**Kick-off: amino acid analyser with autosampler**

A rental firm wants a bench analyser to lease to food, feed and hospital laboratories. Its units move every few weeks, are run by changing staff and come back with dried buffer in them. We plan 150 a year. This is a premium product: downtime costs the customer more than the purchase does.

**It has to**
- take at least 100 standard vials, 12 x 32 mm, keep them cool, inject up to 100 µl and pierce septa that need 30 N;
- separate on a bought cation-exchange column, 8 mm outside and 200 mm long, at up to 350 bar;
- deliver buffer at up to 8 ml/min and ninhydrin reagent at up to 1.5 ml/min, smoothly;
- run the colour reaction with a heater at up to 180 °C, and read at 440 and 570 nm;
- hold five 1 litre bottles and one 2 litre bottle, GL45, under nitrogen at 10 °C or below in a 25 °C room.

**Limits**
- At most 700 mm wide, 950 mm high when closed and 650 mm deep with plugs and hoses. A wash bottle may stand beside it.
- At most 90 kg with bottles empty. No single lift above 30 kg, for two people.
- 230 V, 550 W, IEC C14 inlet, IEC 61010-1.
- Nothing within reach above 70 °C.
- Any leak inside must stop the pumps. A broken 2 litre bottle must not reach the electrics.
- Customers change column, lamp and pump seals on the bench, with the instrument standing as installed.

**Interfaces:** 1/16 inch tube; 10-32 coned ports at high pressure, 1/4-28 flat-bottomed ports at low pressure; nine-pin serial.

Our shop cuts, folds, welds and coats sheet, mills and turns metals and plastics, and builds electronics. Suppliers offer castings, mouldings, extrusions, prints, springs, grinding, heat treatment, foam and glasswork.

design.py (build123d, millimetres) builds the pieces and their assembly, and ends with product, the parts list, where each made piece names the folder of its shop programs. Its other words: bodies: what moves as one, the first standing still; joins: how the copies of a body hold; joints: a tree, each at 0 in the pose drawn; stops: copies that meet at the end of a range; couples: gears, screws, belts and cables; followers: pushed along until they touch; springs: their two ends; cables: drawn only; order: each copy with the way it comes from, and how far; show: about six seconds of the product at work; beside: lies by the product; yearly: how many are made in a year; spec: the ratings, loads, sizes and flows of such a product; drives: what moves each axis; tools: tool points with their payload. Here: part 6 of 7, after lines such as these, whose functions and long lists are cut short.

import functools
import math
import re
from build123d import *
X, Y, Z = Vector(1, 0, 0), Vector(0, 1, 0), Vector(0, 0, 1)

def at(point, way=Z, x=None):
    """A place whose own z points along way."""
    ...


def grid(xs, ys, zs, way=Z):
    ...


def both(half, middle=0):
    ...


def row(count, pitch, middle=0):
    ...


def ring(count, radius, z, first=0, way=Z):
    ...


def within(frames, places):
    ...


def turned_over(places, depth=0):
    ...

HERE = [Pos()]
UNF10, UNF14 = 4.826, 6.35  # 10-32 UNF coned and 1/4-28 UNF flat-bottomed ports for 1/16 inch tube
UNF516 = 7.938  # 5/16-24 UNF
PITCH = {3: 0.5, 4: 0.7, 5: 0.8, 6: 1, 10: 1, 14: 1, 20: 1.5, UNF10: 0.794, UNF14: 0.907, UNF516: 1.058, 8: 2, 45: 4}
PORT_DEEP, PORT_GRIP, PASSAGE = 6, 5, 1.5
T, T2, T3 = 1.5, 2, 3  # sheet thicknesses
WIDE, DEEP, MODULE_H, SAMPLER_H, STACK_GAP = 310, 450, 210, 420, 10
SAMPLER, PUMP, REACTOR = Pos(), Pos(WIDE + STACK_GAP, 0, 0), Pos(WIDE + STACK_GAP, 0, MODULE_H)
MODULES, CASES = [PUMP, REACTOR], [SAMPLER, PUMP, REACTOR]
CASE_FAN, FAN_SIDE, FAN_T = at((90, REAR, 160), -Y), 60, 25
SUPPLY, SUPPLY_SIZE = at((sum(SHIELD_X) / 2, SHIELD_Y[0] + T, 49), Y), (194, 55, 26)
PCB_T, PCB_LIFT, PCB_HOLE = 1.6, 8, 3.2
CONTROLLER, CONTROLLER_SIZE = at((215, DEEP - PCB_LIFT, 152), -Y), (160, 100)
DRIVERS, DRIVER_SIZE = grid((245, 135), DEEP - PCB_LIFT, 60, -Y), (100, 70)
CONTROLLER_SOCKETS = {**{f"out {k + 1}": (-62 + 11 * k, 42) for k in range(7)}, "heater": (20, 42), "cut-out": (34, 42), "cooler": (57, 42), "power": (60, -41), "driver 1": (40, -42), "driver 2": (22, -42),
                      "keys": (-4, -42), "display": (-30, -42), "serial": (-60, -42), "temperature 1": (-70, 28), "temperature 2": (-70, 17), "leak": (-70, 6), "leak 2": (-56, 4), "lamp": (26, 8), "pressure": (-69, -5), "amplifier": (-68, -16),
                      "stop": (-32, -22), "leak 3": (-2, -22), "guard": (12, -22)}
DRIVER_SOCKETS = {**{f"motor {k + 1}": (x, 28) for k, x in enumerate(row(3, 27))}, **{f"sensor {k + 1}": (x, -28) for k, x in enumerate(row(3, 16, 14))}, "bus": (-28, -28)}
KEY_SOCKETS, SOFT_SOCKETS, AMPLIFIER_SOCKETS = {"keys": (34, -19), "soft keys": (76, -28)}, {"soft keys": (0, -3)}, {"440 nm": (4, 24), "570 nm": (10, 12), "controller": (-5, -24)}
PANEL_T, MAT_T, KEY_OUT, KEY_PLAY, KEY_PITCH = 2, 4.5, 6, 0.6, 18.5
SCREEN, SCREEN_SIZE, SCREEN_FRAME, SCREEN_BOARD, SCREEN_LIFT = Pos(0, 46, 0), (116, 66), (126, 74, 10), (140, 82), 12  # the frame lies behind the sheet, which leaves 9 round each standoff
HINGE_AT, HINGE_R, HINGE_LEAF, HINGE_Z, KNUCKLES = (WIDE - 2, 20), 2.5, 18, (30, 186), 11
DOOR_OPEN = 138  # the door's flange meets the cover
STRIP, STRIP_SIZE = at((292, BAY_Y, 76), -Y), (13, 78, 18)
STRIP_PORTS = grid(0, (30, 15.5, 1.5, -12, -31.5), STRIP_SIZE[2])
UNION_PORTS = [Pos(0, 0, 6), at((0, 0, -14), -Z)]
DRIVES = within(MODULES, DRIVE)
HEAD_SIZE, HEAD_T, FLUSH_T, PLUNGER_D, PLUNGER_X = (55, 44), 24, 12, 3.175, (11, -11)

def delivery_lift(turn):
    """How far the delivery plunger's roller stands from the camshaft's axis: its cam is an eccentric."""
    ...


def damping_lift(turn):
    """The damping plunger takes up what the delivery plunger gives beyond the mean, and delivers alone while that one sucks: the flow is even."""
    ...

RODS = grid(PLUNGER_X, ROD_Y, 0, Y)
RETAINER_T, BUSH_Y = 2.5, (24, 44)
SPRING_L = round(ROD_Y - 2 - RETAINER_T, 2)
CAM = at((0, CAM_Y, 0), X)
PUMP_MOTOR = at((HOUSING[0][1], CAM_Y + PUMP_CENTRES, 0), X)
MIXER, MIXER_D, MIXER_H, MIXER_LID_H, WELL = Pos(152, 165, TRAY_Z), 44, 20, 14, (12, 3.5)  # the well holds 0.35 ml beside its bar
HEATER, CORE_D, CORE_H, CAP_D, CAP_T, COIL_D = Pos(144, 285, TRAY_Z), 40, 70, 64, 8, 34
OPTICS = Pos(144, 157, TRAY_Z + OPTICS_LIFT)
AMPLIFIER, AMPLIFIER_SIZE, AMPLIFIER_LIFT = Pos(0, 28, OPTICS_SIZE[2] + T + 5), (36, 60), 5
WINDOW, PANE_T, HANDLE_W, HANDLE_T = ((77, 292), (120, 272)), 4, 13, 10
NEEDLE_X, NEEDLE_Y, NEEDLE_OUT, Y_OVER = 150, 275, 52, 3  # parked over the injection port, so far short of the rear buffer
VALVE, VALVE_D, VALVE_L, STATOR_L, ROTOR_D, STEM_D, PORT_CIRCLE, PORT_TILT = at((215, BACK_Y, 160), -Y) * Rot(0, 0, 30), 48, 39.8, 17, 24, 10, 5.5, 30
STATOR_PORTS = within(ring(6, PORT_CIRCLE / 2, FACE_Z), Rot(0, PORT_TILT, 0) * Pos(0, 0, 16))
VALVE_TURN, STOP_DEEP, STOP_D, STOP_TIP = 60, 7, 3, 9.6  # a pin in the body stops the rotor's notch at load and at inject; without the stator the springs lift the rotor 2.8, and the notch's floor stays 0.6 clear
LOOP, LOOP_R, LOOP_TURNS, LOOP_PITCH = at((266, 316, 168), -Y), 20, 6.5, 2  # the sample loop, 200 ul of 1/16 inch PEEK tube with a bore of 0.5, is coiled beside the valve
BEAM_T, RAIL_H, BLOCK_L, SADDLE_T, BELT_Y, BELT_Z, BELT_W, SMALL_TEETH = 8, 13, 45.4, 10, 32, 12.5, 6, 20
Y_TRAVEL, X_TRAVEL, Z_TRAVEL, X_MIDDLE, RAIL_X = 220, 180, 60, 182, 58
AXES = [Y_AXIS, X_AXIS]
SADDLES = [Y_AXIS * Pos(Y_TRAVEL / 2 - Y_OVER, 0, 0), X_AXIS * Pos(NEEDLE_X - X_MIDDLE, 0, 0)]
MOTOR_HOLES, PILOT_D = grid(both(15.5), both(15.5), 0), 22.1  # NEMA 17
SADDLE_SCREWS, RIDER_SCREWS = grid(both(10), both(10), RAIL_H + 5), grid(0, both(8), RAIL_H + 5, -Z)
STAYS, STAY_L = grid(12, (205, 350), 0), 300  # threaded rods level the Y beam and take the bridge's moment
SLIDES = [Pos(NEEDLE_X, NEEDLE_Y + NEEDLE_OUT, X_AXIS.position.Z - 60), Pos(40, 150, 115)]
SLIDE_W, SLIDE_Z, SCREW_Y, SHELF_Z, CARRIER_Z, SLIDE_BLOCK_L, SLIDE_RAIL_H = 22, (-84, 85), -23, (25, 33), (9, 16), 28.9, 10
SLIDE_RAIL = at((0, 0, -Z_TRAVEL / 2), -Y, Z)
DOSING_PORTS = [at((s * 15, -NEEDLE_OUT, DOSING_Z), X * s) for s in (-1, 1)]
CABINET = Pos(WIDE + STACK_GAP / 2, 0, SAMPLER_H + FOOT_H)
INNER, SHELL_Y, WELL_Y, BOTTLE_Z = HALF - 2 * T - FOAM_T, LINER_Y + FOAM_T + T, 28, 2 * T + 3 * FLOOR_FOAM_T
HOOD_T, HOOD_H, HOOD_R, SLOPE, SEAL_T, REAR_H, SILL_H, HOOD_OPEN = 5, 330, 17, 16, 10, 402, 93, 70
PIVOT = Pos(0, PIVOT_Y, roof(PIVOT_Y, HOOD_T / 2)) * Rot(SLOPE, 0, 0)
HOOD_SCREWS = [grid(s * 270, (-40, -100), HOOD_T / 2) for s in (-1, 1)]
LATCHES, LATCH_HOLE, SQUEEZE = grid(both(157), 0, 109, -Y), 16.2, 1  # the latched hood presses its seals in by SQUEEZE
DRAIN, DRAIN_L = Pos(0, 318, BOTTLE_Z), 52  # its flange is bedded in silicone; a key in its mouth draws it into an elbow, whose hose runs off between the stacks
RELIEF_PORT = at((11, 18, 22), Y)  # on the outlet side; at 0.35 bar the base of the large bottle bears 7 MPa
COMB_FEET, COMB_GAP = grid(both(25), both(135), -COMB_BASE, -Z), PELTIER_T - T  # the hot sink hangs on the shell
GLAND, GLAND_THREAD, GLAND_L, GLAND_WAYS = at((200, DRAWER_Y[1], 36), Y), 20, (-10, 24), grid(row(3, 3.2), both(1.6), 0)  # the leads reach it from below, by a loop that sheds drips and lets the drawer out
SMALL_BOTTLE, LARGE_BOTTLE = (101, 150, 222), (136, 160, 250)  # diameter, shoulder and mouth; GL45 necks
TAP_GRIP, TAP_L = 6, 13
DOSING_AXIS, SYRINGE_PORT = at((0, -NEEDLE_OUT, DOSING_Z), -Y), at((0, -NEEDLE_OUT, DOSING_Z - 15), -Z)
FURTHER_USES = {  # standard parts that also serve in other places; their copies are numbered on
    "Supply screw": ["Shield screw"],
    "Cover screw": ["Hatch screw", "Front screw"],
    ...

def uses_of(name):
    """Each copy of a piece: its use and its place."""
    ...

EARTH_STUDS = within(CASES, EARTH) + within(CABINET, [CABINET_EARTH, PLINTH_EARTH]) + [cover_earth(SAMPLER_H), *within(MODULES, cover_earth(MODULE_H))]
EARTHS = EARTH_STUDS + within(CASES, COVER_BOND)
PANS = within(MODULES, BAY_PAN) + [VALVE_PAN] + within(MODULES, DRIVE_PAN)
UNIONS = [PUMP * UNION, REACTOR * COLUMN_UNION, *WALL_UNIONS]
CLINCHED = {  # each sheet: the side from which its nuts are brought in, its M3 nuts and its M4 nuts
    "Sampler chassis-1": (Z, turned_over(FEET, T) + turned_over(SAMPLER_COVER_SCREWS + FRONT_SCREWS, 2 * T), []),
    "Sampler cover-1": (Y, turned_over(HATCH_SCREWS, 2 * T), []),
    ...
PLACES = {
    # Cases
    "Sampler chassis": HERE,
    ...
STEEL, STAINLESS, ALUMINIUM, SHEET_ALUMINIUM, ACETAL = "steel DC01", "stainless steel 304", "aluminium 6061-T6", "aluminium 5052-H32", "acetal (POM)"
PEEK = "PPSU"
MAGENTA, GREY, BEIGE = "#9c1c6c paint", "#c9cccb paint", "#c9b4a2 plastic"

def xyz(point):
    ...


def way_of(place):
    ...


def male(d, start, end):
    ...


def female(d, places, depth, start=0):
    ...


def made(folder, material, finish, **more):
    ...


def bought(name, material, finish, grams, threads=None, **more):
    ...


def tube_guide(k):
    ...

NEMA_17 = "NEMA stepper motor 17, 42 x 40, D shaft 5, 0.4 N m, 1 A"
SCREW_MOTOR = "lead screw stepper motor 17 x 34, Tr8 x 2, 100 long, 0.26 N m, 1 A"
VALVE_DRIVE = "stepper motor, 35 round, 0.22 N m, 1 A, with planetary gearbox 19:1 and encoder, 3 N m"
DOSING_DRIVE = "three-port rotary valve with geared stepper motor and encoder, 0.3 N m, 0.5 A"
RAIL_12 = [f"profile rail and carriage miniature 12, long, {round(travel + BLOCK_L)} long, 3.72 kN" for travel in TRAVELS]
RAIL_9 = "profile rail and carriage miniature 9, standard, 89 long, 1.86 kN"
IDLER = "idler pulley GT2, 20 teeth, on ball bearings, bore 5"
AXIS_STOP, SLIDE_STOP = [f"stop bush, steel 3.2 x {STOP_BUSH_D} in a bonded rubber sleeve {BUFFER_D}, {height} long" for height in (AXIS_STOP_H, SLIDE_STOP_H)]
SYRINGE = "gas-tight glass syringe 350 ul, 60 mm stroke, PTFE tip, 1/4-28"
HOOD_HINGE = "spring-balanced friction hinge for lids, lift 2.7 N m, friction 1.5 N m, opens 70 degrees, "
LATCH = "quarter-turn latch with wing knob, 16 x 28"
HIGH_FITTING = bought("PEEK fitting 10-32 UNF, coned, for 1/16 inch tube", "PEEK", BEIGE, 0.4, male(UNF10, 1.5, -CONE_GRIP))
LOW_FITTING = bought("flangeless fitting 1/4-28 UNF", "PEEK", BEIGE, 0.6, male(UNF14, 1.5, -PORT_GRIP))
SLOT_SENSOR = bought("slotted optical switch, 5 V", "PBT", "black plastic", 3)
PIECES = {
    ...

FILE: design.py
    "Port fitting": HIGH_FITTING,
    "Needle O-ring": {"bought": "ORING 1x1.5"},
    "Needle funnel": bought("needle guide nut 1/4-28", "PEEK", BEIGE, 0.4, male(UNF14, 1.5, -PORT_GRIP)),
    "Window": made("window", "acrylic", "clear"),
    "Window handle": made("window_handle", "ABS", "#dfe2e0 plastic"),
    "Window magnet": {"bought": f"MAGNET 6x{PANE_T}"},
    "Window switch": bought("reed switch, normally open, self-adhesive, 34 x 12 x 6, 5 V", "ABS", "black plastic", 3),
    # Injection valve
    "Valve body": made("valve_body", "stainless steel 303", "stainless steel"),
    "Valve shim": bought("stainless shim ring DIN 988 17 x 24, 0.5 or as measured", "stainless steel 304", "stainless steel", 0.9),
    "Valve spring": bought("stainless disc springs 23 x 10.2 x 1.25, six in series, 11.4 free, 2 kN as fitted", "stainless steel 304", "stainless steel", 20),
    "Valve thrust bearing": bought("stainless thrust ball bearing 51100, 10 x 24 x 9", "stainless steel 440C", "stainless steel", 20),
    "Valve rotor": made("valve_rotor", "stainless steel 303", "stainless steel"),
    "Rotor O-ring": {"bought": "ORING 21.5x1.5"},
    "Valve stop pin": {"bought": f"ISO2338 {STOP_D}x16", "material": "stainless steel 304", "finish": "stainless steel"},
    "Seal pin": {"bought": "ISO2338 2x6", "material": "stainless steel 304", "finish": "stainless steel"},
    "Rotor seal": made("rotor_seal", PEEK, BEIGE),
    "Stator face": bought("stator face for a six-port valve, alumina, lapped on both sides, 24 x 2.5", "ceramic", "white plastic", 4.4),
    "Face pin": {"bought": "ISO2338 2x6", "material": "stainless steel 304", "finish": "stainless steel"},
    "Valve stator": made("valve_stator", PEEK, BEIGE),
    "Stator screw": {"bought": "ISO4762 M4x14"},
    "Stator fitting": HIGH_FITTING,
    "Valve motor": bought(VALVE_DRIVE, "steel", "black paint", 340),
    "Valve motor shaft": bought(VALVE_DRIVE, "stainless steel 304", "stainless steel", 6),
    "Valve screw": {"bought": "ISO4762 M3x12"},
    # Belt axes, Y then X
    "Y beam": made("y_beam", ALUMINIUM, "aluminium"),
    "X beam": made("x_beam", ALUMINIUM, "aluminium"),
    "Beam screw": {"bought": "ISO4762 M4x8"},
    "Stay rod": {"bought": f"ROD M6x{STAY_L}"},
    "Stay nut": {"bought": "ISO4032 M6"},
    "Wide cable clamp": bought("upright ribbon cable clamp, 21 high", "PA6", "black plastic", 2),
    "Head cable clamp": bought("upright ribbon cable clamp, 15 high", "PA6", "black plastic", 1),
    "Cable clamp screw": {"bought": "ISO7380 M3x8"},
    "Cable clamp nut": {"bought": "ISO4032 M3"},
    "Cable trough": made("cable_trough", SHEET_ALUMINIUM, "aluminium"),
    "Trough screw": {"bought": "ISO7380 M3x8"},
    "Trough nut": {"bought": "ISO4032 M3"},
    "Y rail": bought(RAIL_12[0], "bearing steel", "ground steel", 172),
    "Y carriage": bought(RAIL_12[0], "bearing steel", "ground steel", 54, female(3, SADDLE_SCREWS, 3.8, 5)),
    "X rail": bought(RAIL_12[1], "bearing steel", "ground steel", 146),
    "X carriage": bought(RAIL_12[1], "bearing steel", "ground steel", 54, female(3, SADDLE_SCREWS, 3.8, 5)),
    "Y rail screw": {"bought": "ISO4762 M3x8"},
    "X rail screw": {"bought": "ISO4762 M3x8"},
    "Axis buffer": bought(AXIS_STOP, "rubber", "black rubber", 0.5),
    "Axis stop bush": bought(AXIS_STOP, "steel", "zinc steel", 1.9),
    "Axis buffer screw": {"bought": "ISO7380 M3x20"},
    "Axis home switch": SLOT_SENSOR,
    "Axis switch screw": {"bought": "ISO7380 M3x8"},
    "Axis motor": bought(NEMA_17, "steel", "black paint", 275, female(3, MOTOR_HOLES, 6)),
    "Axis motor shaft": bought(NEMA_17, "steel", "steel", 5),
    "Axis motor screw": {"bought": "ISO4762 M3x12"},
    "Axis pulley": bought("timing pulley GT2, 20 teeth, 6 mm belt, bore 5", "aluminium", "aluminium", 6, female(3, [at((8, 0, 3.5), X)], 5.5)),
    "Axis set screw": {"bought": "ISO4026 M3x5"},
    "Idler sleeve": bought(IDLER, "steel", "steel", 4),
    "Idler wheel": bought(IDLER, "aluminium", "aluminium", 3),
    "Idler screw": {"bought": "ISO7380 M5x25"},
    "Y belt": bought("timing belt GT2, 6 wide, 680 long", "rubber", "black rubber", 5, flexible=True),
    "X belt": bought("timing belt GT2, 6 wide, 578 long", "rubber", "black rubber", 4, flexible=True),
    "Saddle": made("saddle", ALUMINIUM, "aluminium"),
    "Rider dowel": {"bought": "ISO2338 3x10"},
    "Saddle screw": {"bought": "ISO4762 M3x8"},
    "Rider screw": {"bought": "ISO4762 M4x12"},
    "Belt clamp": made("belt_clamp", ALUMINIUM, "aluminium"),
    "Belt clamp screw": {"bought": "ISO4762 M3x10"},
    # Screw slides, needle then syringe
    "Slide plate": made("slide_plate", ALUMINIUM, "aluminium"),
    "Slide rail": bought(RAIL_9, "bearing steel", "ground steel", 34),
    "Slide carriage": bought(RAIL_9, "bearing steel", "ground steel", 16, female(3, grid(both(5), both(7.5), SLIDE_RAIL_H), 3.3)),
    "Slide rail screw": {"bought": "ISO4762 M3x8"},
    "Slide buffer": bought(SLIDE_STOP, "rubber", "black rubber", 0.35),
    "Slide stop bush": bought(SLIDE_STOP, "steel", "zinc steel", 1.3),
    "Slide buffer screw": {"bought": "ISO7380 M3x14"},
    "Slide home switch": SLOT_SENSOR,
    "Slide switch screw": {"bought": "ISO7380 M3x8"},
    "Motor shelf": made("motor_shelf", ALUMINIUM, "aluminium"),
    "Shelf screw": {"bought": "ISO4762 M3x10"},
    "Slide motor": bought(SCREW_MOTOR, "steel", "black paint", 214, female(3, MOTOR_HOLES, 6)),
    "Lead screw": bought(SCREW_MOTOR, "stainless steel 304", "stainless steel", 35, male(8, 3, 100)),
    "Lead nut": bought(SCREW_MOTOR, "brass", "brass", 14, female(8, [Pos(0, 0, CARRIER_Z[1] + 5)], 15)),
    "Slide motor screw": {"bought": "ISO4762 M3x12"},
    "Nut carrier": made("nut_carrier", ALUMINIUM, "aluminium"),
    "Nut screw": {"bought": "ISO4762 M3x10"},
    "Carrier screw": {"bought": "ISO4762 M3x8"},
    "Needle": bought("sampler needle 1.2 x 97 with M5 hub", "stainless steel 316", "stainless steel", 3, male(5, 0, -7)),
    "Needle guide": made("needle_guide", STAINLESS, "stainless steel"),
    "Guide screw": {"bought": "ISO7380 M3x6"},
    "Syringe bracket": made("syringe_bracket", STEEL, GREY),
    "Bracket screw": {"bought": "ISO7380 M4x8"},
    "Bracket grommet": bought("rubber grommet for a 12 mm hole in 3 mm sheet", "rubber", "black rubber", 1),
    "Syringe plunger": bought(SYRINGE, "stainless steel 316", "blackened steel", 8, male(5, 0, -7)),
    "Syringe barrel": bought(SYRINGE, "glass", "clear", 10),
    "Syringe collar": bought(SYRINGE, "stainless steel 316", "stainless steel", 9, male(UNF14, 98, 107)),
    "Dosing valve": bought(DOSING_DRIVE, "aluminium", "#1d62a8 anodised", 45, female(UNF14, DOSING_PORTS + [SYRINGE_PORT], PORT_DEEP)),
    "Dosing plug": bought(DOSING_DRIVE, "PTFE", "#d9a020 plastic", 6),
    "Dosing actuator": bought(DOSING_DRIVE, "steel", "black paint", 180),
    "Dosing screw": {"bought": "ISO7380 M3x8"},
    "Dosing fitting": {**LOW_FITTING, "finish": "yellow plastic"},
    # Cabinet
    "Plinth": made("plinth", STEEL, GREY),
    "Plinth bottom": made("plinth_bottom", STEEL, GREY),
    "Plinth screw": {"bought": "ISO7380 M3x5"},
    "Plinth drawer": made("plinth_drawer", STEEL, GREY),
    "Cable gland": bought("cable gland M20 x 1.5, nylon, IP68, with a slit seal for six cables of 2.2 to 2.6", "PA6", "#c9cccb plastic", 11, male(GLAND_THREAD, 0, GLAND_L[0])),
    "Gland nut": bought("gland lock nut M20 x 1.5", "PA6", "#c9cccb plastic", 2, female(GLAND_THREAD, [Pos(0, 0, 6)], 6)),
    "Outlet recess": made("outlet_recess", STEEL, GREY),
    "Outlet block": made("outlet_block", PEEK, "#ddd8d0 plastic"),
    "Outlet screw": {"bought": "ISO7380 M3x6"},
    "Outlet fitting": LOW_FITTING,
    "Cabinet shell": made("cabinet_shell", SHEET_ALUMINIUM, "#e4e4dc paint"),
    "Side foam": made("side_foam", "foam", "#e8e8e0 rubber"),
    "Rear foam": made("rear_foam", "foam", "#e8e8e0 rubber"),
    "Floor foam": made("floor_foam", "foam", "#e8e8e0 rubber"),
    "Cabinet floor": made("cabinet_floor", SHEET_ALUMINIUM, "aluminium"),
    "Tube curb": made("tube_curb", "PVC", "#b8babc plastic"),
    "Drain": bought(f"flanged drain pipe M6 x {DRAIN_L} with hexagon socket", "stainless steel 316", "stainless steel", 7, male(6, 0, -DRAIN_L)),
    "Drain elbow": bought("barbed elbow, female M6, for hose 4 x 6, sealed with PTFE tape", "brass", "nickel", 8, female(6, HERE, 5)),
    "Cabinet liner": made("cabinet_liner", SHEET_ALUMINIUM, "aluminium"),
    "Hinge block": made("hinge_block", ACETAL, "white plastic"),
    "Hinge block screw": {"bought": "ISO7380 M4x10"},
    "Sill": made("sill", "PVC", "#e9e8dc plastic"),
    "Sill screw": {"bought": "ISO7380 M3x8"},
    "Side seal": bought("EPDM edge seal 28 x 11, two hollow sponge beads, 60 N a metre, white, 620 long", "rubber EPDM", "#eeeee0 rubber", 90),
    "Sill seal": bought("EPDM edge seal 23 x 11, two hollow sponge beads, 60 N a metre, white, 569 long", "rubber EPDM", "#eeeee0 rubber", 70),
    "Rear seal": bought("EPDM edge seal 28 x 19, one hollow bead, white, 569 long", "rubber EPDM", "#eeeee0 rubber", 60),
    "Cold block": made("cold_block", ALUMINIUM, "aluminium"),
    "Hot sink": made("hot_sink", "aluminium 6063-T6", "aluminium"),
    "Hot sink spacer": bought(f"spacer sleeve 3.2 x 7 x {COMB_GAP}", "aluminium", "aluminium", 0.2),
    "Hot fan": bought("axial fan 120 x 120 x 25, 24 V 6 W, 180 m3/h", "PBT-GF30", "black plastic", 170),
    "Hot fan screw": {"bought": "ISO4762 M4x80"},
    "Cold sink": made("cold_sink", "aluminium 6063-T6", "aluminium"),
    "Cold fan": bought("axial fan 120 x 120 x 25, 24 V 2.5 W, 110 m3/h, IP55", "PBT-GF30", "#c9cccb plastic", 160),
    "Cold fan screw": {"bought": "ISO4762 M4x65", "material": "stainless steel 304", "finish": "stainless steel"},
    "Sink cover": made("sink_cover", SHEET_ALUMINIUM, "aluminium"),
    "Large fan guard": bought("wire finger guard for a 120 mm fan", "steel", "chrome", 40),
    "Cold block screw": {"bought": "ISO4762 M3x45"},
    "Gas manifold": made("gas_manifold", "acrylic", "#d8d6da plastic"),
    "Manifold screw": {"bought": "ISO7380 M3x25"},
    "Gas fitting": LOW_FITTING,
    "Gas inlet": bought("male adapter 1/4-28 for 1/8 inch tube, sealed with PTFE tape", "PEEK", BEIGE, 0.6, male(UNF14, 1.5, -PORT_GRIP)),
    "Manifold plug": bought("plug 1/4-28, sealed with PTFE tape", "PEEK", BEIGE, 0.4, male(UNF14, 0, 8)),
    "Gas regulator": bought("nitrogen regulator 0-0.3 bar with gauge and shut-off valve", "aluminium", "black paint", 220, female(5, [RELIEF_PORT], 7)),
    "Relief valve": bought("pressure relief valve M5, opens at 0.35 bar", "brass", "nickel", 10, male(5, 0, -5)),
    "Regulator screw": {"bought": "ISO7380 M3x6"},
    "Air sensor": bought("screw-in platinum temperature sensor Pt1000, M4", "stainless steel 316", "stainless steel", 4, male(4, 0, -7.5)),
    "Gas grommet": bought("rubber grommet for a 6 mm hole", "rubber", "black rubber", 0.3),
    "Liner grommet": bought("rubber grommet for a 6 mm hole", "rubber", "#c9cccb rubber", 0.3),
    "Rear tube guide": tube_guide(0),
    "Corner tube guide": tube_guide(1),
    "Side tube guide": tube_guide(2),
    "Front tube guide": tube_guide(3),
    "Hood": made("hood", "acrylic", "clear"),
    "Left hood stay": bought(HOOD_HINGE + "left", "steel", "chrome", 170),
    "Right hood stay": bought(HOOD_HINGE + "right", "steel", "chrome", 170),
    "Left hood leaf": bought(HOOD_HINGE + "left", "steel", "chrome", 70, female(5, within(PIVOT, HOOD_SCREWS[0]), 6, HOOD_T)),
    "Right hood leaf": bought(HOOD_HINGE + "right", "steel", "chrome", 70, female(5, within(PIVOT, HOOD_SCREWS[1]), 6, HOOD_T)),
    "Stay screw": {"bought": "ISO7380 M4x14"},
    "Hood washer": {"bought": "NYLON M5"},
    "Hood screw": {"bought": "ISO7380 M5x12"},
    "Latch body": bought(LATCH, "zinc", "chrome", 30, [{"male": True, "d": 16, "pitch": 1, "from": [0, 0, 0], "to": [0, 0, 0.2 - WELL_Y]}]),
    "Latch knob": bought(LATCH, "PA6", "black plastic", 10),
    "Latch tongue": bought(LATCH, "steel", "zinc steel", 7),
    "Latch nut": bought("panel nut M16 x 1", "brass", "nickel", 3, [{"male": False, "d": 16, "pitch": 1, "from": [0, 0, 0], "to": [0, 0, 3]}]),
    # Bottles
    "Bottle": bought("laboratory bottle 1 litre, GL45", "glass", "clear", 560, male(45, SMALL_BOTTLE[2] - 17, SMALL_BOTTLE[2] - 3)),
    "Ninhydrin bottle": bought("amber laboratory bottle 2 litres, GL45", "glass", "#3a1c14 plastic", 1000, male(45, LARGE_BOTTLE[2] - 17, LARGE_BOTTLE[2] - 3)),
    "Bottle net": bought("elastic protective net sleeve for a 2 litre bottle", "LDPE", "#cf4f3a plastic", 25, flexible=True),
    "Valve head": made("valve_head", "PTFE", "white plastic"),
    "Bottle cap": bought("screw cap GL45 with aperture, red", "PBT", "#d8434e plastic", 14, female(45, HERE, 21)),
    "Wash bottle cap": bought("screw cap GL45 with aperture, blue", "PP", "#1f48c0 plastic", 12, female(45, HERE, 21)),
    "Head tap": bought("miniature stopcock plug M5 with lever", "stainless steel 316", "stainless steel", 2.5, male(5, 2, -TAP_GRIP)),
    "Gas nut": {**LOW_FITTING, "finish": "black plastic"},
    "Liquid nut": {**LOW_FITTING, "finish": "red plastic"},
}


def copies(names, k=0, n=1):
    """The copies that serve these uses in the k-th of n equal units."""
    out = []
    for use in names.split(", "):
        name = next((piece for piece, further in FURTHER_USES.items() if use in further), use)
        own = [f"{name}-{number}" for number, (its_use, _) in enumerate(uses_of(name), 1) if its_use == use]
        out += own[k * len(own) // n:(k + 1) * len(own) // n]
    return out


def place_of(copy):
    name, _, number = copy.rpartition("-")
    return uses_of(name)[int(number) - 1][1]


def joined(kind, names, others, n=1):
    """Joins each of these copies to the other piece's copy in its unit."""
    return [[a, copies(others, k, n)[0], kind] for k in range(n) for a in copies(names, k, n)]


def steps(k, n, *rows):
    """Steps of the k-th of n units. A bare name comes in along its own z; a number is a first move that way, a vector any other move."""
    out = []
    for entry in rows:
        names, *path = entry if isinstance(entry, tuple) else (entry, FAR)
        ways = {}
        for copy in copies(names, k, n):
            moves = [move if isinstance(move, Vector) else place_of(copy).z_axis.direction * move for move in path]
            ways.setdefault(tuple(map(tuple, map(xyz, moves))), []).append(copy)
        out += [{"put": put, **coming(*map(Vector, moves))} for moves, put in ways.items()]
    return out


def coming(*path):
    return {"path": [xyz(move) for move in path]} if len(path) > 1 else {"from": xyz(path[0].normalized()), "travel": FAR}


def group(name, inner, *path):
    return [{"group": name, "steps": inner}, {"put": ["@" + name], **coming(*path)}]


def wound(names, k=0, n=1):
    return [{"put": copies(names, k, n), "in_place": "wound"}]


def opened(names, k=0, n=1):  # a ring or net that is stretched on
    return [{"put": copies(names, k, n), "in_place": "opened"}]


def nuts_of(sheet):
    return [f"{name}-{k + 1}" for name, places in zip(("Clinch nut", "Large clinch nut"), CLINCHED[sheet][1:]) for k, place in enumerate(PLACES[name]) if any(place is own for own in places)]


def clinched(sheet):
    """A sheet, and its nuts pressed in."""
    ways = {}
    for nut in nuts_of(sheet):
        ways.setdefault(tuple(way_of(place_of(nut))), []).append(nut)
    side = lambda way: Y if sheet.startswith("Bay") and way[2] < 0 else CLINCHED[sheet][0]  # a bay's top flange points to the rear
    return one(sheet, Z) + [{"put": put, **coming(Vector(way) * 4, side(way) * FAR)} for way, put in ways.items()]


def with_nuts(sheet, *path):
    return group(sheet.lower(), clinched(sheet), *path)


def one(copy, way):
    return [{"put": [copy], **coming(way)}]


def rail_screws(screws, carriage, middle):
    """The carriage is run to the rail's other half for the screws under it."""
    off = place_of(carriage).position - middle.position
    under = [screw for screw in screws if (place_of(screw).position - middle.position).dot(off) > 1]
    way = coming(middle.z_axis.direction)
    return [{"put": [screw for screw in screws if screw not in under], **way}, {"put": under, **way, "aside": {carriage: xyz(off * -2)}}]


FAR = 700
UP = Z * FAR


def earth(k, *path):
    stud = steps(k, len(EARTH_STUDS), ("Earth stud", -FAR)) if k < len(EARTH_STUDS) else []
    return stud + steps(k, len(EARTHS), *[(name, *path) for name in ("Earth terminal", "Toothed lock washer", "Earth nut")])


def cover_with_screws(k):
    name = copies("Sampler cover, Module cover")[k]
    return group(name.lower(), (clinched(name) if name in CLINCHED else one(name, Z)) + earth(5 + k, FAR), Z) + steps(k, 3, "Cover screw")


def electrics(k, drivers):
    """Feet, supply and boards of the k-th of the three cases."""
    out = steps(k, 4, ("Controller standoff", Y), "Foot", "Foot screw", "Mains inlet") + earth(k, 40, UP) + earth(8 + k, 40, UP) + steps(k, 4, ("Controller board", 40, UP), ("Controller screw", 40, UP))
    supply = group(f"supply {k + 1}", clinched(f"Supply shield-{k + 1}") + steps(k, 4, "Power supply", "Supply screw"), Z)
    for number in drivers:
        out += steps(number, 4, ("Driver standoff", Y), ("Driver board", 40, UP), ("Driver screw", 40, UP))
    return out + steps(k, 3, "Serial socket", "Serial screw", ("Serial nut", 40, UP), ("Case fan", 40, UP), "Case fan screw", ("Case fan nut", 40, UP), "Stop socket", ("Stop socket nut", 40, UP)) + supply + steps(k, 3, "Shield screw")


def key_panel(k):
    return steps(k, 3, ("Key standoff", -Y), ("Display standoff", -Y), ("Key mat", Y), ("Soft key mat", Y), ("Key board", Y), ("Soft key board", Y), "Key board screw", ("Display", Y), "Display screw", "Display bezel")


def cooler(k):
    return steps(k, 2, "Heat sink", "Sink fan", "Fan guard", "Sink fan screw", "Thermoelectric module", "Cooler fuse")


def pan(k, *path):
    return group(f"pan {k + 1}", steps(k, len(PANS), "Drip pan", "Pan leak sensor"), *path)


def union_steps(*numbers):
    return [step for k in numbers for step in steps(k, len(UNIONS), "Bulkhead union", "Bulkhead nut", "Union fitting")]


def pump_drive(k):
    rods = [step for j in (2 * k, 2 * k + 1) for step in group(f"push rod {j + 1}", steps(j, 4, "Push rod", ("Cam roller", Y), ("Roller shim", Y), "Roller pin"), -Y)]
    bearings = [step for j in (2 * k, 2 * k + 1) for step in steps(j, 4, "Cam bearing inner, Cam bearing outer")]
    return (steps(k, 2, "Pump housing", "Rod bush") + group(f"camshaft {k + 1}", steps(k, 2, "Camshaft") + bearings, -X)
            + steps(k, 2, "Bearing cover", "Bearing cover screw", "Index disc", "Index washer", "Index screw with thread lock", ("Index sensor", Z), "Index sensor screw") + with_nuts(f"Motor plate-{k + 1}", X)
            + steps(k, 2, "Motor plate screw with thread lock", "Cam pulley", ("Cam set screw", Y), ("Pump motor, Pump motor shaft", -X), "Pump motor screw with thread lock", "Motor pulley", ("Motor set screw", Y)) + wound("Pump belt", k, 2) + rods
            + steps(k, 2, "Rod key pin", "Head dowel", ("Plunger", -Y), ("Plunger spring", -Y), ("Seal retainer", -Y)) + group(f"flushing block {k + 1}", steps(k, 2, "Flushing block", "Flushing seal"), -Y)
            + group(f"pump head {k + 1}", steps(k, 2, "Pump head", "Plunger seal", "Back-up ring"), -Y) + steps(k, 2, "Head screw"))


GRADIENT_UNIT = (steps(0, 1, "Gradient tray", "Degasser", "Vacuum pump", "Column clip", "Clip screw", "Clip nut")
                 + group("gradient valves", steps(0, 1, "Gradient manifold", "Valve nose O-ring", "Valve neck O-ring", "Gradient valve", "Gradient fitting", "Gallery plug"), Z) + group("mixer chamber", steps(0, 1, "Mixer chamber", "Mixer fitting"), Z)
                 + steps(0, 1, "Gradient tray screw", ("Stir bar", Z), "Mixer O-ring", "Mixer lid", "Mixer motor, Mixer rotor", "Mixer screw") + group("pre-column", steps(0, 1, "Pre-column", "Pre-column fitting"), Z))
OPTICS_UNIT = (steps(0, 1, "Photometer block", "Photometer post", "Lens", "Splitting mirror", "Lamp spacer", "Lamp house", "Lamp house screw", "Detector") + group("flow cell", steps(0, 1, "Flow cell", "Cell gasket", "Cell window", "Window screw"), Z)
               + steps(0, 1, "Photometer lid", "Photometer lid screw", "Cell fitting", "Amplifier spacer", "Amplifier board", "Amplifier screw"))
OVEN_UNIT = cooler(1) + group("oven block", steps(0, 1, "Oven block", ("Oven magnet", Z), ("Oven fuse", -Z)), Z) + steps(1, 2, "Cold plate screw") + steps(1, 2, "Temperature sensor")
COLUMN_UNIT = (steps(0, 1, "Column carrier", ("Carrier magnet", -Z), ("Carrier grip", -Y), "Grip screw") + group("column", steps(0, 1, "Column", "Column fitting"), Z) + steps(0, 1, "Oven lid", "Oven lid screw"))

REACTION_UNIT = (steps(0, 1, "Reaction tray") + group("oven", OVEN_UNIT, Z) + steps(1, 2, "Sink screw") + group("photometer", OPTICS_UNIT, Z) + steps(0, 1, "Flush valve", "Back-pressure valve", "Line relief valve", "Mixing tee", "Guard post", "Reaction tray screw")
                 + group("column union", steps(0, 1, "Tray union bracket", "Tray bracket screw") + union_steps(1), Z) + steps(0, 1, "Tray bracket nut")
                 + steps(0, 2, "Reactor cap") + group("reactor core", steps(0, 1, "Reactor core") + wound("Reactor coil") + steps(0, 1, "Reactor heater", "Reactor sensor", "Thermal fuse"), Z)
                 + steps(0, 1, "Reactor sleeve") + steps(1, 2, "Reactor cap") + steps(0, 1, "Reactor screw"))


def module(k):
    knob = group(f"purge knob {k + 1}", steps(k, 2, "Purge knob") + opened("Purge O-ring", k, 2), -Y)
    bay = (clinched(f"Bay-{k + 1}") + steps(k, 2, ("Hinge stud", X)) + group(f"purge valve {k + 1}", steps(k, 2, "Purge body", "Purge fitting") + knob, -Y)
           + steps(k, 2, "Purge screw", "Sensor O-ring", "Pressure sensor", "Port strip", "Strip screw", "Strip fitting", "Clamp block", "Clamp block screw", "Clamp bar", "Thumbscrew")
           + [union_steps(0), steps(0, 1, "Bay plug")][k] + steps(k, 2, "Bay grommet") + pan(k, Z * 2.5, -Y * FAR))
    front_steps = steps(k, 2, "Module front", ("Front post", -Y), "Front magnet", ("Door magnet", X)) + key_panel(k + 1) + steps(k, 2, ("Module panel", -Y))
    return (clinched(f"Module chassis-{k + 1}") + steps(k, 2, ("Tray standoff", -Z), "Front switch") + steps(k + 2, 4, "Floor grommet") + electrics(k + 1, [k + 2])
            + pan(3 + k, Z) + group(f"bay {k + 1}", bay, Z) + steps(k, 2, "Bay screw") + group(f"pump drive {k + 1}", pump_drive(k), Y * 85, UP)
            + steps(k, 2, "Drive foot screw with thread lock", ("Flushing fitting", 9, -Y * FAR), ("Inlet check valve, Outlet check valve", 16.5, -Y * FAR), ("Head fitting, Suction fitting", 9, -Y * FAR))
            + group(f"door {k + 1}", steps(k, 2, "Door", ("Hinge case leaf, Hinge door leaf", Y)), -X * 4.7, -Y * FAR) + steps(k, 2, ("Hinge nut", 4, UP))
            + group(f"tray {k + 1}", [GRADIENT_UNIT, REACTION_UNIT][k] + steps(k, 2, "Leak sensor", "Leak sensor screw") + [{"put": copies("Corner seal", k, 2), "in_place": "poured"}], Z) + steps(k, 2, "Tray screw")
            + steps(0, 1, "Oven jacket", "Reactor guard", "Guard lid", "Guard lid screw") * k
            + cover_with_screws(k + 1) + steps(k, 2, "Bay tie screw", "Module link grommet")
            + (group("column carrier", COLUMN_UNIT, -Y) + steps(0, 1, "Lamp")) * k + group(f"front {k + 1}", front_steps, -Y))


def belt_axis(k, *motor_way):
    name = "YX"[k]
    return (steps(0, 1, f"{name} rail, {name} carriage") + rail_screws(copies(f"{name} rail screw"), f"{name} carriage-1", AXES[k])
            + [step for j in (2 * k, 2 * k + 1) for step in steps(j, 4, "Axis buffer, Axis stop bush")]
            + steps(k, 2, "Axis buffer screw", ("Axis motor, Axis motor shaft", *motor_way), "Axis motor screw", "Axis pulley", ("Axis set screw", 12, AXES[k].z_axis.direction * FAR),
                    "Idler sleeve, Idler wheel", "Idler screw", "Axis home switch", "Axis switch screw"))


def slide_plate(k):
    return (steps(k, 2, "Slide rail, Slide carriage") + rail_screws(copies("Slide rail screw", k, 2), f"Slide carriage-{k + 1}", SLIDES[k] * SLIDE_RAIL)
            + [step for j in (2 * k, 2 * k + 1) for step in steps(j, 4, "Slide buffer, Slide stop bush")] + steps(k, 2, "Slide buffer screw", "Slide home switch", "Slide switch screw"))


def slide_drive(k):
    inner = steps(k, 2, "Motor shelf", ("Slide motor, Lead screw", Z), "Slide motor screw") + group(f"nut carrier {k + 1}", steps(k, 2, "Nut carrier", "Lead nut", "Nut screw"), -Z)
    return group(f"screw drive {k + 1}", inner, -Y) + steps(k, 2, "Carrier screw", "Shelf screw")


NEEDLE_HEAD = steps(1, 2, "Saddle", "Rider dowel") + steps(0, 2, ("Slide plate", -Y)) + steps(1, 2, "Rider screw") + slide_plate(0) + steps(0, 1, ("Needle guide", -Z), "Guide screw")
GANTRY = (steps(0, 1, "Y beam") + belt_axis(0, -Z) + group("bridge", steps(0, 2, "Saddle", "Rider dowel") + steps(0, 1, ("X beam", Z)) + steps(0, 2, "Rider screw"), -Y * 12, UP) + steps(0, 2, "Saddle screw")
          + wound("Y belt") + steps(0, 2, ("Belt clamp", -X * 3, Y * 20, UP), "Belt clamp screw") + belt_axis(1, Y) + group("needle head", NEEDLE_HEAD, -Y) + steps(1, 2, "Saddle screw")
          + wound("X belt") + steps(1, 2, ("Belt clamp", Z * 3, X * 20, -Y * FAR), "Belt clamp screw") + slide_drive(0) + steps(0, 1, "Needle", "Head cable clamp")
          + steps(1, 2, "Wide cable clamp") + [{"put": copies("Cable clamp screw")[2:], **coming(Z)}])
DOSING_UNIT = (steps(1, 2, "Slide plate") + slide_plate(1) + slide_drive(1)
               + with_nuts("Syringe bracket-1", Y) + steps(0, 1, "Bracket screw", "Bracket grommet", "Syringe plunger, Syringe barrel, Syringe collar", "Dosing valve, Dosing plug, Dosing actuator", "Dosing screw", "Dosing fitting"))
VALVE_UNIT = (steps(0, 1, "Valve body", "Valve shim", "Valve spring", "Valve thrust bearing") + group("rotor", steps(0, 1, "Valve rotor", "Seal pin") + opened("Rotor O-ring"), -Y) + steps(0, 1, "Valve stop pin", "Rotor seal")
              + group("stator", steps(0, 1, "Valve stator", "Face pin", ("Stator face", Y)), -Y) + steps(0, 1, "Stator screw", "Stator fitting"))
TRAY_UNIT = (cooler(0) + steps(0, 1, ("Fin cover", -Z)) + group("tray plate", steps(0, 1, "Cooled tray", ("Tray fuse", -Z), "Tray nipple", ("Tray foam", -Z)), Z) + steps(0, 2, "Cold plate screw") + steps(0, 2, "Temperature sensor")
             + steps(0, 1, "Cooler spacer", "Port block", "Port block screw", "Port fitting", "Wash nipple", "Needle O-ring", "Needle funnel"))
RIGHT_WALL = (clinched("Right wall-1") + steps(2, 3, "Wall grommet") + group("wall unions", steps(0, 1, "Wall union bracket") + union_steps(2, 3), -X) + steps(0, 1, "Wall bracket screw")
              + group("union pan", steps(0, 1, "Union pan", "Union leak sensor"), -X))
COMPARTMENT = (clinched("Compartment floor-1") + steps(3, 6, "Wall grommet") + steps(0, 1, "Floor lining") + pan(2, Z) + group("cooled tray", TRAY_UNIT, Z)
               + group("back wall", clinched("Back wall-1") + steps(0, 3, "Wall grommet") + group("injection valve", VALVE_UNIT, -Y) + steps(0, 1, ("Valve motor, Valve motor shaft", Y), "Valve screw"), Y)
               + group("left wall", clinched("Left wall-1") + steps(2, 6, "Wall grommet") + steps(0, 1, "Window switch"), -X) + group("right wall", RIGHT_WALL, X)
               + steps(0, 1, "Wall screw"))
SAMPLER_UNIT = (clinched("Sampler chassis-1") + electrics(0, [0, 1]) + steps(0, 2, "Floor grommet") + steps(0, 1, "Exhaust duct", "Duct screw", "Duct nut", "Syringe pan", "Syringe leak sensor")
                + group("dosing unit", DOSING_UNIT, Z) + group("compartment", COMPARTMENT, Z) + steps(0, 1, "Wall foot screw") + steps(0, 2, "Sink screw")
                + steps(0, 1, "Stay rod") + [step for k, way in enumerate((-Z, Z, Z)) for step in steps(k, 4, ("Stay nut", way))] + group("gantry", GANTRY, Z) + steps(0, 1, "Beam screw") + steps(3, 4, "Stay nut")
                + group("trough", steps(0, 1, "Cable trough") + steps(0, 2, "Wide cable clamp") + steps(0, 3, "Cable clamp screw") + steps(0, 1, "Cable clamp nut"), Z) + steps(0, 1, "Trough screw", ("Trough nut", 8, -X * 50, UP))
                + group("sampler front", steps(0, 1, "Sampler front", ("Wall post", -Y), "Front plug") + key_panel(0) + steps(0, 1, ("Sampler panel", -Y)), -Y)
                + steps(0, 1, "Front screw", ("Wall post screw", 40, UP)) + cover_with_screws(0) + steps(0, 1, "Sampler link grommet", ("Syringe hatch", -X), "Hatch screw")
                + [step for k in (0, 1) for step in group(f"rack {k + 1}", steps(k, 2, "Vial rack", ("Rack front", -Y), "Rack screw"), Z * 4, -Y * FAR)]
                + group("window", steps(0, 1, "Window", "Window handle", ("Window magnet", Y)), -Y))


def bottle(k):
    glass = ["Bottle-1", "Bottle-2", "Bottle-3", "Bottle-4", "Bottle-5", "Ninhydrin bottle-1", "Bottle-6"][k]
    net = opened("Bottle net") * (k == 5)
    return group(f"bottle {k + 1}", one(glass, Z) + net + steps(k, 7, "Valve head") + one(copies("Bottle cap, Wash bottle cap")[k], Z) + steps(k, 7, "Head tap", "Gas nut", "Liquid nut"), Z)


PLINTH_BASE = (clinched("Plinth bottom-1") + with_nuts("Outlet recess-1", Z) + steps(0, 1, "Recess screw", ("Outlet block", -Y), "Outlet screw", "Outlet fitting")
               + steps(3, 4, "Foot", "Foot screw"))
DRAWER = (steps(0, 1, "Plinth drawer", "Cable gland", "Gland nut") + steps(3, 4, ("Controller standoff", -Z), "Mains inlet", ("Controller board", -Y * 12 + Z * 2, UP), "Controller screw", "Power supply", "Supply screw") + earth(3, FAR))
WALLS = (clinched("Plinth-1") + with_nuts("Cabinet shell-1", Z) + steps(0, 1, "Shell screw", ("Sill", Z), "Sill screw") + earth(4, 40, -UP) + steps(0, 1, "Gas grommet", "Rear foam")
         + [step for k, way in enumerate((X, -X)) for step in steps(k, 2, ("Side foam", way * 30, UP), ("Hinge block", way * 30, UP))] + steps(0, 1, "Hinge block screw"))
CABINET_UNIT = (WALLS + group("plinth base", PLINTH_BASE, -Z) + steps(0, 1, "Plinth screw") + [step for k in range(3) for step in steps(k, 3, "Floor foam")] + steps(0, 1, "Cabinet floor", "Drain", ("Drain elbow", -Z))
                + with_nuts("Cabinet liner-1", Z) + steps(0, 1, "Liner grommet", ("Cold block", Y), "Air sensor")
                + group("cabinet cooler", steps(0, 1, "Hot sink", "Wall thermoelectric module", "Wall cooler fuse", "Hot sink screw", "Hot sink spacer"), Y) + steps(0, 1, "Tube curb", ("Cold sink", -Y * 30, UP), "Cold block screw")
                + [step for k, side in enumerate(("Hot", "Cold")) for step in steps(k, 2, ("Sink cover", 30, UP)) + steps(0, 1, (f"{side} fan", 30, UP)) + steps(k, 2, ("Large fan guard", 30, UP)) + steps(0, 1, (f"{side} fan screw", 120, UP))]
                + group("drawer", DRAWER, Y) + steps(0, 1, "Drawer screw")
                + steps(0, 1, ("Side seal", Z - Y), ("Sill seal", -Y), "Rear seal", "Left hood stay, Left hood leaf", "Right hood stay, Right hood leaf", ("Stay screw", 40, UP))
                + group("gas manifold", steps(0, 1, "Gas manifold", "Gas fitting", "Gas inlet", "Manifold plug"), -Y)
                + steps(0, 1, "Manifold screw", "Gas regulator", "Regulator screw", ("Relief valve", 8, Y * FAR), "Rear tube guide", "Corner tube guide", ("Side tube guide, Front tube guide", 60, UP))
                + [step for k in range(6) for step in bottle(k)]
                + group("hood", steps(0, 1, "Hood", "Latch body, Latch knob", "Latch nut", ("Latch tongue", Y)), Z) + steps(0, 1, "Hood washer", "Hood screw"))

BODIES = {
    "frame": [],
    "bridge": copies("Y carriage, X beam, X rail, X rail screw, X belt") + ["Wide cable clamp-2", "Head cable clamp-2", "Cable clamp screw-3", "Cable clamp screw-4", "Cable clamp screw-6"] + copies("Saddle, Saddle screw, Rider dowel, Rider screw, Belt clamp, Belt clamp screw", 0, 2)
    + copies("Axis buffer, Axis stop bush, Axis buffer screw, Axis home switch, Axis switch screw, Axis motor, Axis motor screw, Idler sleeve, Idler screw", 1, 2),
    "needle head": copies("X carriage, Needle guide, Guide screw") + ["Head cable clamp-1", "Cable clamp screw-5"] + copies("Saddle, Saddle screw, Rider dowel, Rider screw, Belt clamp, Belt clamp screw", 1, 2)
    + copies("Slide plate, Slide rail, Slide rail screw, Slide buffer, Slide stop bush, Slide buffer screw, Slide home switch, Slide switch screw, Motor shelf, Shelf screw, Slide motor, Slide motor screw", 0, 2),
    **{name: copies("Slide carriage, Lead nut, Nut carrier, Nut screw, Carrier screw", k, 2) + copies(tool) for k, (name, tool) in enumerate([("needle", "Needle"), ("syringe", "Syringe plunger")])},
    **{f"{name} screw": copies("Lead screw", k, 2) for k, name in enumerate(("z", "syringe"))},
    **{f"{name} pulley": copies("Axis motor shaft, Axis pulley, Axis set screw", k, 2) for k, name in enumerate("yx")},
    **{f"{name} idler": copies("Idler wheel", k, 2) for k, name in enumerate("yx")},
    "dosing plug": copies("Dosing plug"),
    "valve rotor": copies("Valve rotor, Rotor O-ring, Seal pin, Rotor seal, Valve motor shaft"),  # the thrust bearing's upper washer turns with it; the bearing is drawn as one ring
    "mixer": copies("Mixer rotor, Stir bar"),  # the rotor's magnet drags the bar through the lid; they are taken as one
    "window": copies("Window, Window handle, Window magnet"),
    "hood": copies("Hood, Left hood leaf, Right hood leaf, Hood washer, Hood screw, Latch body, Latch nut"),
}


def joint(name, kind, on, place, span=None, moves=None, axis=None, **more):
    return {"name": name, "type": kind, "on": on, "moves": moves or name, "at": xyz(place), "axis": xyz(axis) if axis else way_of(place), **({"range": list(span)} if span else {}), **more}


def stop(name, value, *between):
    return {"joint": name, "at": value, "between": list(between)}


def drive(name, fixed, moving, rated, peak, speed):
    return {"joint": name, "by": [fixed, moving], "rated": rated, "peak": peak, "speed": speed, "brake": False}


X_RANGE, Y_RANGE = both(X_TRAVEL / 2, X_MIDDLE - NEEDLE_X), (Y_OVER - Y_TRAVEL, Y_OVER)
BELT_FEED = 2 * SMALL_TEETH / 360  # mm a degree
JOINTS = [
    joint("y", "slide", "frame", SADDLES[0], Y_RANGE, "bridge", Y),
    joint("x", "slide", "bridge", SADDLES[1], X_RANGE, "needle head", X),
    joint("z", "slide", "needle head", SLIDES[0], (-Z_TRAVEL, 0), "needle"),
    joint("syringe", "slide", "frame", SLIDES[1], (-Z_TRAVEL, 0)),
    joint("z screw", "hinge", "needle head", place_of("Lead screw-1"), axis=Z),
    joint("syringe screw", "hinge", "frame", place_of("Lead screw-2"), axis=Z),
    *[joint(f"{name} {wheel}", "hinge", on, place_of(f"{piece}-{k + 1}")) for k, (name, on) in enumerate([("y", "frame"), ("x", "bridge")]) for wheel, piece in [("pulley", "Axis pulley"), ("idler", "Idler wheel")]],
    joint("syringe valve", "hinge", "frame", SLIDES[1] * DOSING_AXIS, (-90, 0), "dosing plug"),
    joint("injection valve", "hinge", "frame", VALVE, (0, VALVE_TURN), "valve rotor"),
    joint("mixer", "hinge", "frame", PUMP * MIXER),
    joint("window", "slide", "frame", at((sum(WINDOW[0]) / 2, 0, sum(WINDOW[1]) / 2), -Y), (0, 40), loose=True),  # its magnets hold it on the walls' lips
    joint("hood", "hinge", "frame", CABINET * PIVOT, (0, HOOD_OPEN), axis=-X, after={"left latch": 90, "right latch": 90}, holds_by=["Left hood stay-1", "Left hood leaf-1"]),
]
STOPS = [stop("y", Y_RANGE[0], "Y carriage-1", "Axis buffer-1"), stop("y", Y_RANGE[1], "Y carriage-1", "Axis buffer-2"),
         stop("x", X_RANGE[0], "X carriage-1", "Axis buffer-3"), stop("x", X_RANGE[1], "X carriage-1", "Axis buffer-4"),
         *[stop("injection valve", angle, "Valve rotor-1", "Valve stop pin-1") for angle in (0, VALVE_TURN)],
         stop("hood", 0, "Hood-1", "Sill seal-1"), stop("hood", HOOD_OPEN, "Left hood leaf-1", "Left hood stay-1")]
COUPLES, FOLLOWERS, SPRINGS = [], [], []
DRIVE_LIST = [drive("y", "Axis motor-1", "Axis motor shaft-1", 26, 45, 100), drive("x", "Axis motor-2", "Axis motor shaft-2", 26, 45, 100),
              drive("z", "Slide motor-1", "Lead screw-1", 60, 120, 30), drive("syringe", "Slide motor-2", "Lead screw-2", 60, 120, 4),
              drive("syringe valve", "Dosing actuator-1", "Dosing plug-1", 0.2, 0.3, 200), drive("injection valve", "Valve motor-1", "Valve motor shaft-1", 2, 3, 300),
              drive("mixer", "Mixer motor-1", "Mixer rotor-1", 0.01, 0.02, 3600)]
for k, (axis, slide, pump, side) in enumerate([("y", "z", "buffer", "left"), ("x", "syringe", "reagent", "right")]):
    n, frame = k + 1, DRIVES[k]
    BODIES |= {f"{pump} pump": copies("Camshaft, Cam bearing inner, Index disc, Index washer, Index screw with thread lock, Cam pulley, Cam set screw", k, 2),
               f"{pump} motor": copies("Pump motor shaft, Motor pulley, Motor set screw", k, 2), f"{pump} purge": copies("Purge knob, Purge O-ring", k, 2),
               f"{pump} door": copies("Door, Hinge door leaf", k, 2), f"{side} latch": copies("Latch knob, Latch tongue", k, 2)}
    JOINTS += [joint(f"{pump} pump", "hinge", "frame", frame * CAM), joint(f"{pump} motor", "hinge", "frame", frame * PUMP_MOTOR),
               joint(f"{pump} purge", "screw", "frame", place_of(f"Purge knob-{n}"), (0, 5760), pitch=PITCH[UNF516], comes_out=True, after={f"{pump} door": 100}),
               joint(f"{pump} door", "hinge", "frame", MODULES[k] * Pos(*HINGE_AT, 100), (0, DOOR_OPEN), holds_by="hand"),  # a magnet keeps it shut
               joint(f"{side} latch", "hinge", "hood", CABINET * LATCHES[k], (0, 90), holds_by=[f"Latch body-{n}", f"Latch knob-{n}"])]
    STOPS += [stop(slide, -Z_TRAVEL, f"Slide carriage-{n}", f"Slide buffer-{2 * n - 1}"), stop(slide, 0, f"Slide carriage-{n}", f"Slide buffer-{2 * n}"),
              stop(f"{pump} door", 0, f"Door-{n}", f"Bay-{n}"), stop(f"{pump} door", DOOR_OPEN, f"Door-{n}", f"Module cover-{n}"),
              *[stop(f"{side} latch", angle, f"Latch knob-{n}", f"Latch body-{n}") for angle in (0, 90)]]
    # The X and Y belts are open lengths with both ends in the clamp; they are drawn closed
    COUPLES += [{"follows": f"{axis} pulley", "drive": axis, "ratio": 1 / BELT_FEED, "between": [f"Axis pulley-{n}", f"Belt clamp-{n}"], "belt": f"{axis.upper()} belt-1"},
                {"follows": f"{axis} idler", "drive": f"{axis} pulley", "between": [f"Idler wheel-{n}", f"Axis pulley-{n}"], "belt": f"{axis.upper()} belt-1"},
                {"follows": f"{slide} screw", "drive": slide, "ratio": -180, "between": [f"Lead screw-{n}", f"Lead nut-{n}"], "unit": True},
                {"follows": f"{pump} motor", "drive": f"{pump} pump", "between": [f"Motor pulley-{n}", f"Cam pulley-{n}"], "belt": f"Pump belt-{n}"}]
    DRIVE_LIST.append(drive(f"{pump} pump", f"Pump motor-{n}", f"Pump motor shaft-{n}", 0.8, 1.5, (1900, 380)[k]))
    for j, (name, lift) in enumerate([("delivery plunger", delivery_lift), ("damping plunger", damping_lift)]):
        m, body, stroke = 2 * k + j + 1, f"{pump} {name}", [round(lift(0) - lift(turn), 3) for turn in range(360)]
        BODIES[body] = copies("Push rod, Cam roller, Roller shim, Roller pin, Plunger", m - 1, 4)  # the roller turns on its pin, and the spring keeps the plunger on the rod; they are taken as one
        JOINTS.append(joint(body, "slide", "frame", frame * RODS[j], (min(stroke), max(stroke))))
        FOLLOWERS.append({"joint": body, "between": [f"Cam roller-{m}", f"Camshaft-{n}"], "toward": 1})
        SPRINGS.append({"copy": f"Plunger spring-{m}", "from": ["frame", xyz(frame * Pos(PLUNGER_X[j], RETAINER_T, 0))], "to": [body, xyz(frame * Pos(PLUNGER_X[j], RETAINER_T + SPRING_L, 0))]})
for k, tap_copy in enumerate(copies("Head tap")):  # each screws open, and comes out after eight turns
    body = f"{('gas', 'liquid', 'vent')[k % 3]} tap {k // 3 + 1}"
    BODIES[body] = [tap_copy]
    JOINTS.append(joint(body, "screw", "frame", place_of(tap_copy), (0, 2880), pitch=PITCH[5], comes_out=True))

# Set screws, and the screws of the gantry and the slides, go in with medium thread lock.
JOINS = [  # clinch nuts, studs and standoffs go in before the coat, and lock by the metal that flows into their groove
    *[[nut, sheet, "press"] for sheet in CLINCHED for nut in nuts_of(sheet)], *joined("press", "Hinge stud", "Bay", 2),
    *[[stud, sheet, "press"] for stud, sheet in zip(copies("Earth stud"), copies("Sampler chassis, Module chassis, Plinth drawer, Plinth, Sampler cover, Module cover"))],  # the paint is masked round each
    *[[a, wall, "snap"] for a, wall in zip(copies("Wall grommet"), copies("Back wall, Back wall, Left wall, Compartment floor, Right wall, Right wall"))], ["Window switch-1", "Left wall-1", "glue"],
    *[[a, chassis_copy, "press"] for k, chassis_copy in enumerate(copies("Sampler chassis, Module chassis, Plinth drawer")) for a in copies("Controller standoff", k, 4)],
    *[[a, chassis_copy, "press"] for k, chassis_copy in enumerate(copies("Sampler chassis, Sampler chassis, Module chassis")) for a in copies("Driver standoff", k, 4)],
    *[[a, wall, "snap"] for k, wall in enumerate(copies("Sampler chassis, Module chassis, Plinth drawer")) for a in copies("Mains inlet", k, 4)],
    *[[a, face, "press"] for k, face in enumerate(copies("Sampler front, Module front")) for a in copies("Key standoff, Display standoff", k, 3)],
    *[[a, face, "glue"] for k, face in enumerate(copies("Sampler front, Module front")) for a in (copies("Sampler panel, Module panel")[k], f"Display bezel-{k + 1}")],  # elastic adhesive film
    *joined("press", "Front post", "Module front", 2), *joined("snap", "Front post", "Module chassis", 2), *joined("press", "Tray standoff", "Module chassis", 2), *joined("press", "Wall post", "Sampler front"),
    *joined("snap", "Bracket grommet", "Syringe bracket"), *joined("snap", "Gas grommet", "Cabinet shell"), *joined("snap", "Liner grommet", "Cabinet liner"),
    *joined("snap", "Front plug", "Sampler front"), ["Bay plug-1", "Bay-2", "snap"], *joined("glue", "Door magnet", "Module front", 2), *joined("weld", "Hinge door leaf", "Door", 2),  # spot welds
    *joined("press", "Rod bush, Rod key pin, Head dowel", "Pump housing", 2), *joined("press", "Cam bearing inner", "Camshaft", 2), *joined("press", "Roller pin", "Push rod", 4),
    *joined("snap", "Column clip", "Pre-column"), *joined("clamp", "Oven lid", "Column"), *joined("glue", "Oven magnet", "Oven block"), *joined("glue", "Carrier magnet", "Column carrier"), *joined("magnet", "Carrier magnet", "Oven magnet", 2),
    *joined("magnet", "Stir bar", "Mixer rotor"),
    *[[a, b, "glue"] for a, b in zip(copies("Temperature sensor"), copies("Cooled tray, Oven block"))], ["Oven jacket-1", "Oven block-1", "rests"],  # the jacket's foam is a grade for 150 C
    *joined("glue", "Thermoelectric module, Cooler fuse", "Heat sink", 2), *joined("glue", "Wall thermoelectric module, Wall cooler fuse", "Hot sink"), *joined("glue", "Tray fuse", "Cooled tray"), *joined("glue", "Oven fuse", "Oven block"),  # heat-conducting adhesive
    *joined("glue", "Reactor sensor, Thermal fuse", "Reactor core"),  # high-temperature ceramic cement
    *joined("glue", "Lens, Splitting mirror", "Photometer block"),
    *joined("glue", "Floor lining", "Compartment floor"), *joined("rests", "Vial rack", "Cooled tray"), *joined("glue", "Window handle, Window magnet", "Window"), *joined("press", "Seal pin", "Valve rotor"),
    *joined("press", "Valve stop pin", "Valve body"), *joined("press", "Face pin", "Valve stator"), *joined("press", "Rider dowel", "Saddle", 2),
    *joined("glue", "Side foam, Rear foam, Side seal, Rear seal", "Cabinet shell"), *joined("glue", "Sill seal", "Sill"),
    ["Floor foam-1", "Plinth bottom-1", "glue"], ["Floor foam-2", "Floor foam-1", "glue"], ["Floor foam-3", "Floor foam-2", "glue"], ["Cabinet floor-1", "Floor foam-3", "glue"],
    *joined("glue", "Tube curb", "Cabinet floor"), ["Fin cover-1", "Heat sink-1", "glue"], *joined("glue", "Tray foam", "Cooled tray"),
    *[[a, b, "glue"] for a, b in zip(copies("Drip pan"), copies("Bay, Floor lining, Module chassis"))], *joined("glue", "Pan leak sensor", "Drip pan", len(PANS)),
    *joined("glue", "Syringe pan", "Sampler chassis"), *joined("glue", "Union pan", "Right wall"), *joined("glue", "Syringe leak sensor", "Syringe pan"), *joined("glue", "Union leak sensor", "Union pan"),
    *[[a, b, "glue"] for k, b in enumerate(copies("Gradient tray, Reaction tray")) for a in copies("Corner seal", k, 2)],
    *joined("snap", "Bay grommet", "Bay", 2), *[[a, b, "snap"] for a, b in zip(copies("Floor grommet"), copies("Sampler chassis, Sampler chassis, Module chassis"))],
    *[[a, b, "snap"] for a, b in zip(copies("Sampler link grommet"), copies("Sampler chassis, Sampler cover"))], *joined("snap", "Module link grommet", "Module cover", 2),
    *joined("glue", "Front switch", "Module chassis", 2), *joined("glue", "Front magnet", "Module front", 2),
    *joined("glue", "Rear tube guide, Corner tube guide, Side tube guide, Front tube guide", "Cabinet liner"),
    *[[a, "Cabinet floor-1", "rests"] for a in copies("Bottle")[:-1] + ["Ninhydrin bottle-1"]],
    *[[foot, "Module cover-1", "rests"] for foot in copies("Foot", 2, 4)],
    *[[foot, ("Sampler cover-1", "Module cover-2")[place_of(foot).position.X > WIDE], "rests"] for foot in copies("Foot", 3, 4)],
]

# ---------------------------------------------------------------- cables and tubes
LIVE, NEUTRAL, EARTH_WIRE, PLUS, MINUS = [(2.2, f"{colour} plastic") for colour in ("brown", "blue", "#9bb522", "red", "black")]
POWER, SIGNAL, PAIR, FLEX = (3, "black plastic"), (2.5, "grey plastic"), (2.5, "black plastic"), (2.5, "black rubber")  # sheathed, with several cores
RIBBON, MARKER, LINK = (1, "grey plastic"), (3, "yellow plastic"), (1.6, "black plastic")
CAPILLARY, TUBE, WIDE_TUBE, SLEEVE = (1.6, BEIGE), (1.6, "#dcdce6 plastic"), (3, "#dcdce6 plastic"), (5, "#202022 rubber")
CABLES = []


def corners(start, legs, end):
    """A leg is a point, a body's name, or words that move to new coordinates: "x40" along x, "y8z20" aslant, a bare letter to the next point's, or else the end's."""
    points, body = [("frame", start.position)], "frame"
    for k, leg in enumerate(legs):
        goal = next((later for later in legs[k:] if isinstance(later, Vector)), end.position)
        if isinstance(leg, Vector):
            points.append((body, leg))
        elif leg in BODIES:
            body = leg
        else:
            for word in leg.split():
                new = {axis: float(value) if value else getattr(goal, axis.upper()) for axis, value in re.findall(r"([xyz])([-.\d]*)", word)}
                points.append((body, Vector(*[new.get(axis, old) for axis, old in zip("xyz", points[-1][1])])))
    return points + [(body, end.position)]


def bends(points, radius):
    """The start, the middle and the end of each corner's arc, with their directions."""
    ways = [(b - a).normalized() for (_, a), (_, b) in zip(points, points[1:])]
    out = [(*points[0], ways[0])]
    for k, (body, corner) in enumerate(points[1:-1], 1):
        a, b = ways[k - 1:k + 1]
        half = math.radians(a.get_angle(b)) / 2
        room = [(points[j][1] - corner).length * (0.9 if j in (0, len(points) - 1) else 0.495) for j in (k - 1, k + 1)]
        t = min(radius * math.tan(half), *room)
        if t > 0.2:
            out += [(body, corner - a * t, a), (body, corner + (b - a).normalized() * t * math.tan(half / 2), (a + b).normalized()), (body, corner + b * t, b)]
    return out + [(*points[-1], ways[-1])]


def draw(frames, kind, through):
    for frame in frames if isinstance(frames, list) else [frames]:
        CABLES.append({"d": kind[0], "finish": kind[1], "through": [[body, xyz(frame.position + point), xyz(way)] for body, point, way in through]})


def cable(frames, kind, start, *legs, radius=None):
    through = bends(corners(start, legs[:-1], legs[-1]), radius or 3.6 * kind[0])
    draw(frames, kind, through)
    return through


def ribbon(cores, start, *legs, radius=24):
    """A flat cable of the sampler, drawn core by core; the cores lie one above the other between the plugs."""
    first, *between, last = bends(corners(start, legs[:-1], legs[-1]), radius)
    for rise in row(cores, RIBBON[0]):
        draw(SAMPLER, RIBBON, [first, *[(body, point + Z * rise, way) for body, point, way in between], last])


def out(place, height):
    return place * Pos(0, 0, height)


def controller(name, board_place=CONTROLLER, pin=0):
    return board_place * Pos(*CONTROLLER_SOCKETS[name], PCB_T) * Pos(2 * pin, 0, 0)


def driver(k, name):
    return DRIVERS[k] * Pos(*DRIVER_SOCKETS[name], PCB_T)


def behind_keys(frame, socket):
    return frame * at((*socket, -MAT_T - PCB_T), -Z)


def amplifier(name):
    return OPTICS * AMPLIFIER * Pos(*AMPLIFIER_SOCKETS[name], PCB_T)


def terminal(supply, side, k):
    return supply * Pos(side * (SUPPLY_SIZE[0] / 2 - 7), 10 * k, 18)


def motor_socket(motor, length):
    return motor * at((0, 0, -length - 4), -Z)


def strip(k, side):
    return STRIP * out([STRIP_PORTS, turned_over(STRIP_PORTS, STRIP_SIZE[2])][side][k], 10)


def union(place, side):
    return place * out(UNION_PORTS[side], 8)


def stator(k):
    """A port's fitting, and the two corners by which its capillary turns back along the valve."""
    tip = VALVE * out(STATOR_PORTS[k], 8)
    first = out(tip, 8).position
    return tip, first, first + (VALVE * ring(6, 12, 0)[k]).position - VALVE.position


def loop_coil():
    """The corners round which the sample loop is wound, four to a turn: in at the top, out at the bottom."""
    return [(LOOP * Rot(0, 0, -90 * k) * Pos(LOOP_R, LOOP_R, LOOP_PITCH * k / 4)).position for k in range(round(4 * LOOP_TURNS))]


INLET_TABS = [at((x, y, -31), -Z) for x, y in ((-7, -15), (7, -15), (0, -11))]
EARTH_BARREL, FAN_LEAD, SENSOR_LEAD = at((0, 16, 2), Y), at((FAN_SIDE / 2, 0, 12), X), Pos(0, 0, 14)
DISPLAY_SOCKET, CORE_TOP = SCREEN * at((0, 0, T - SCREEN_LIFT - PCB_T - 6), -Z), HEATER * Pos(0, 0, CAP_T + CORE_H)
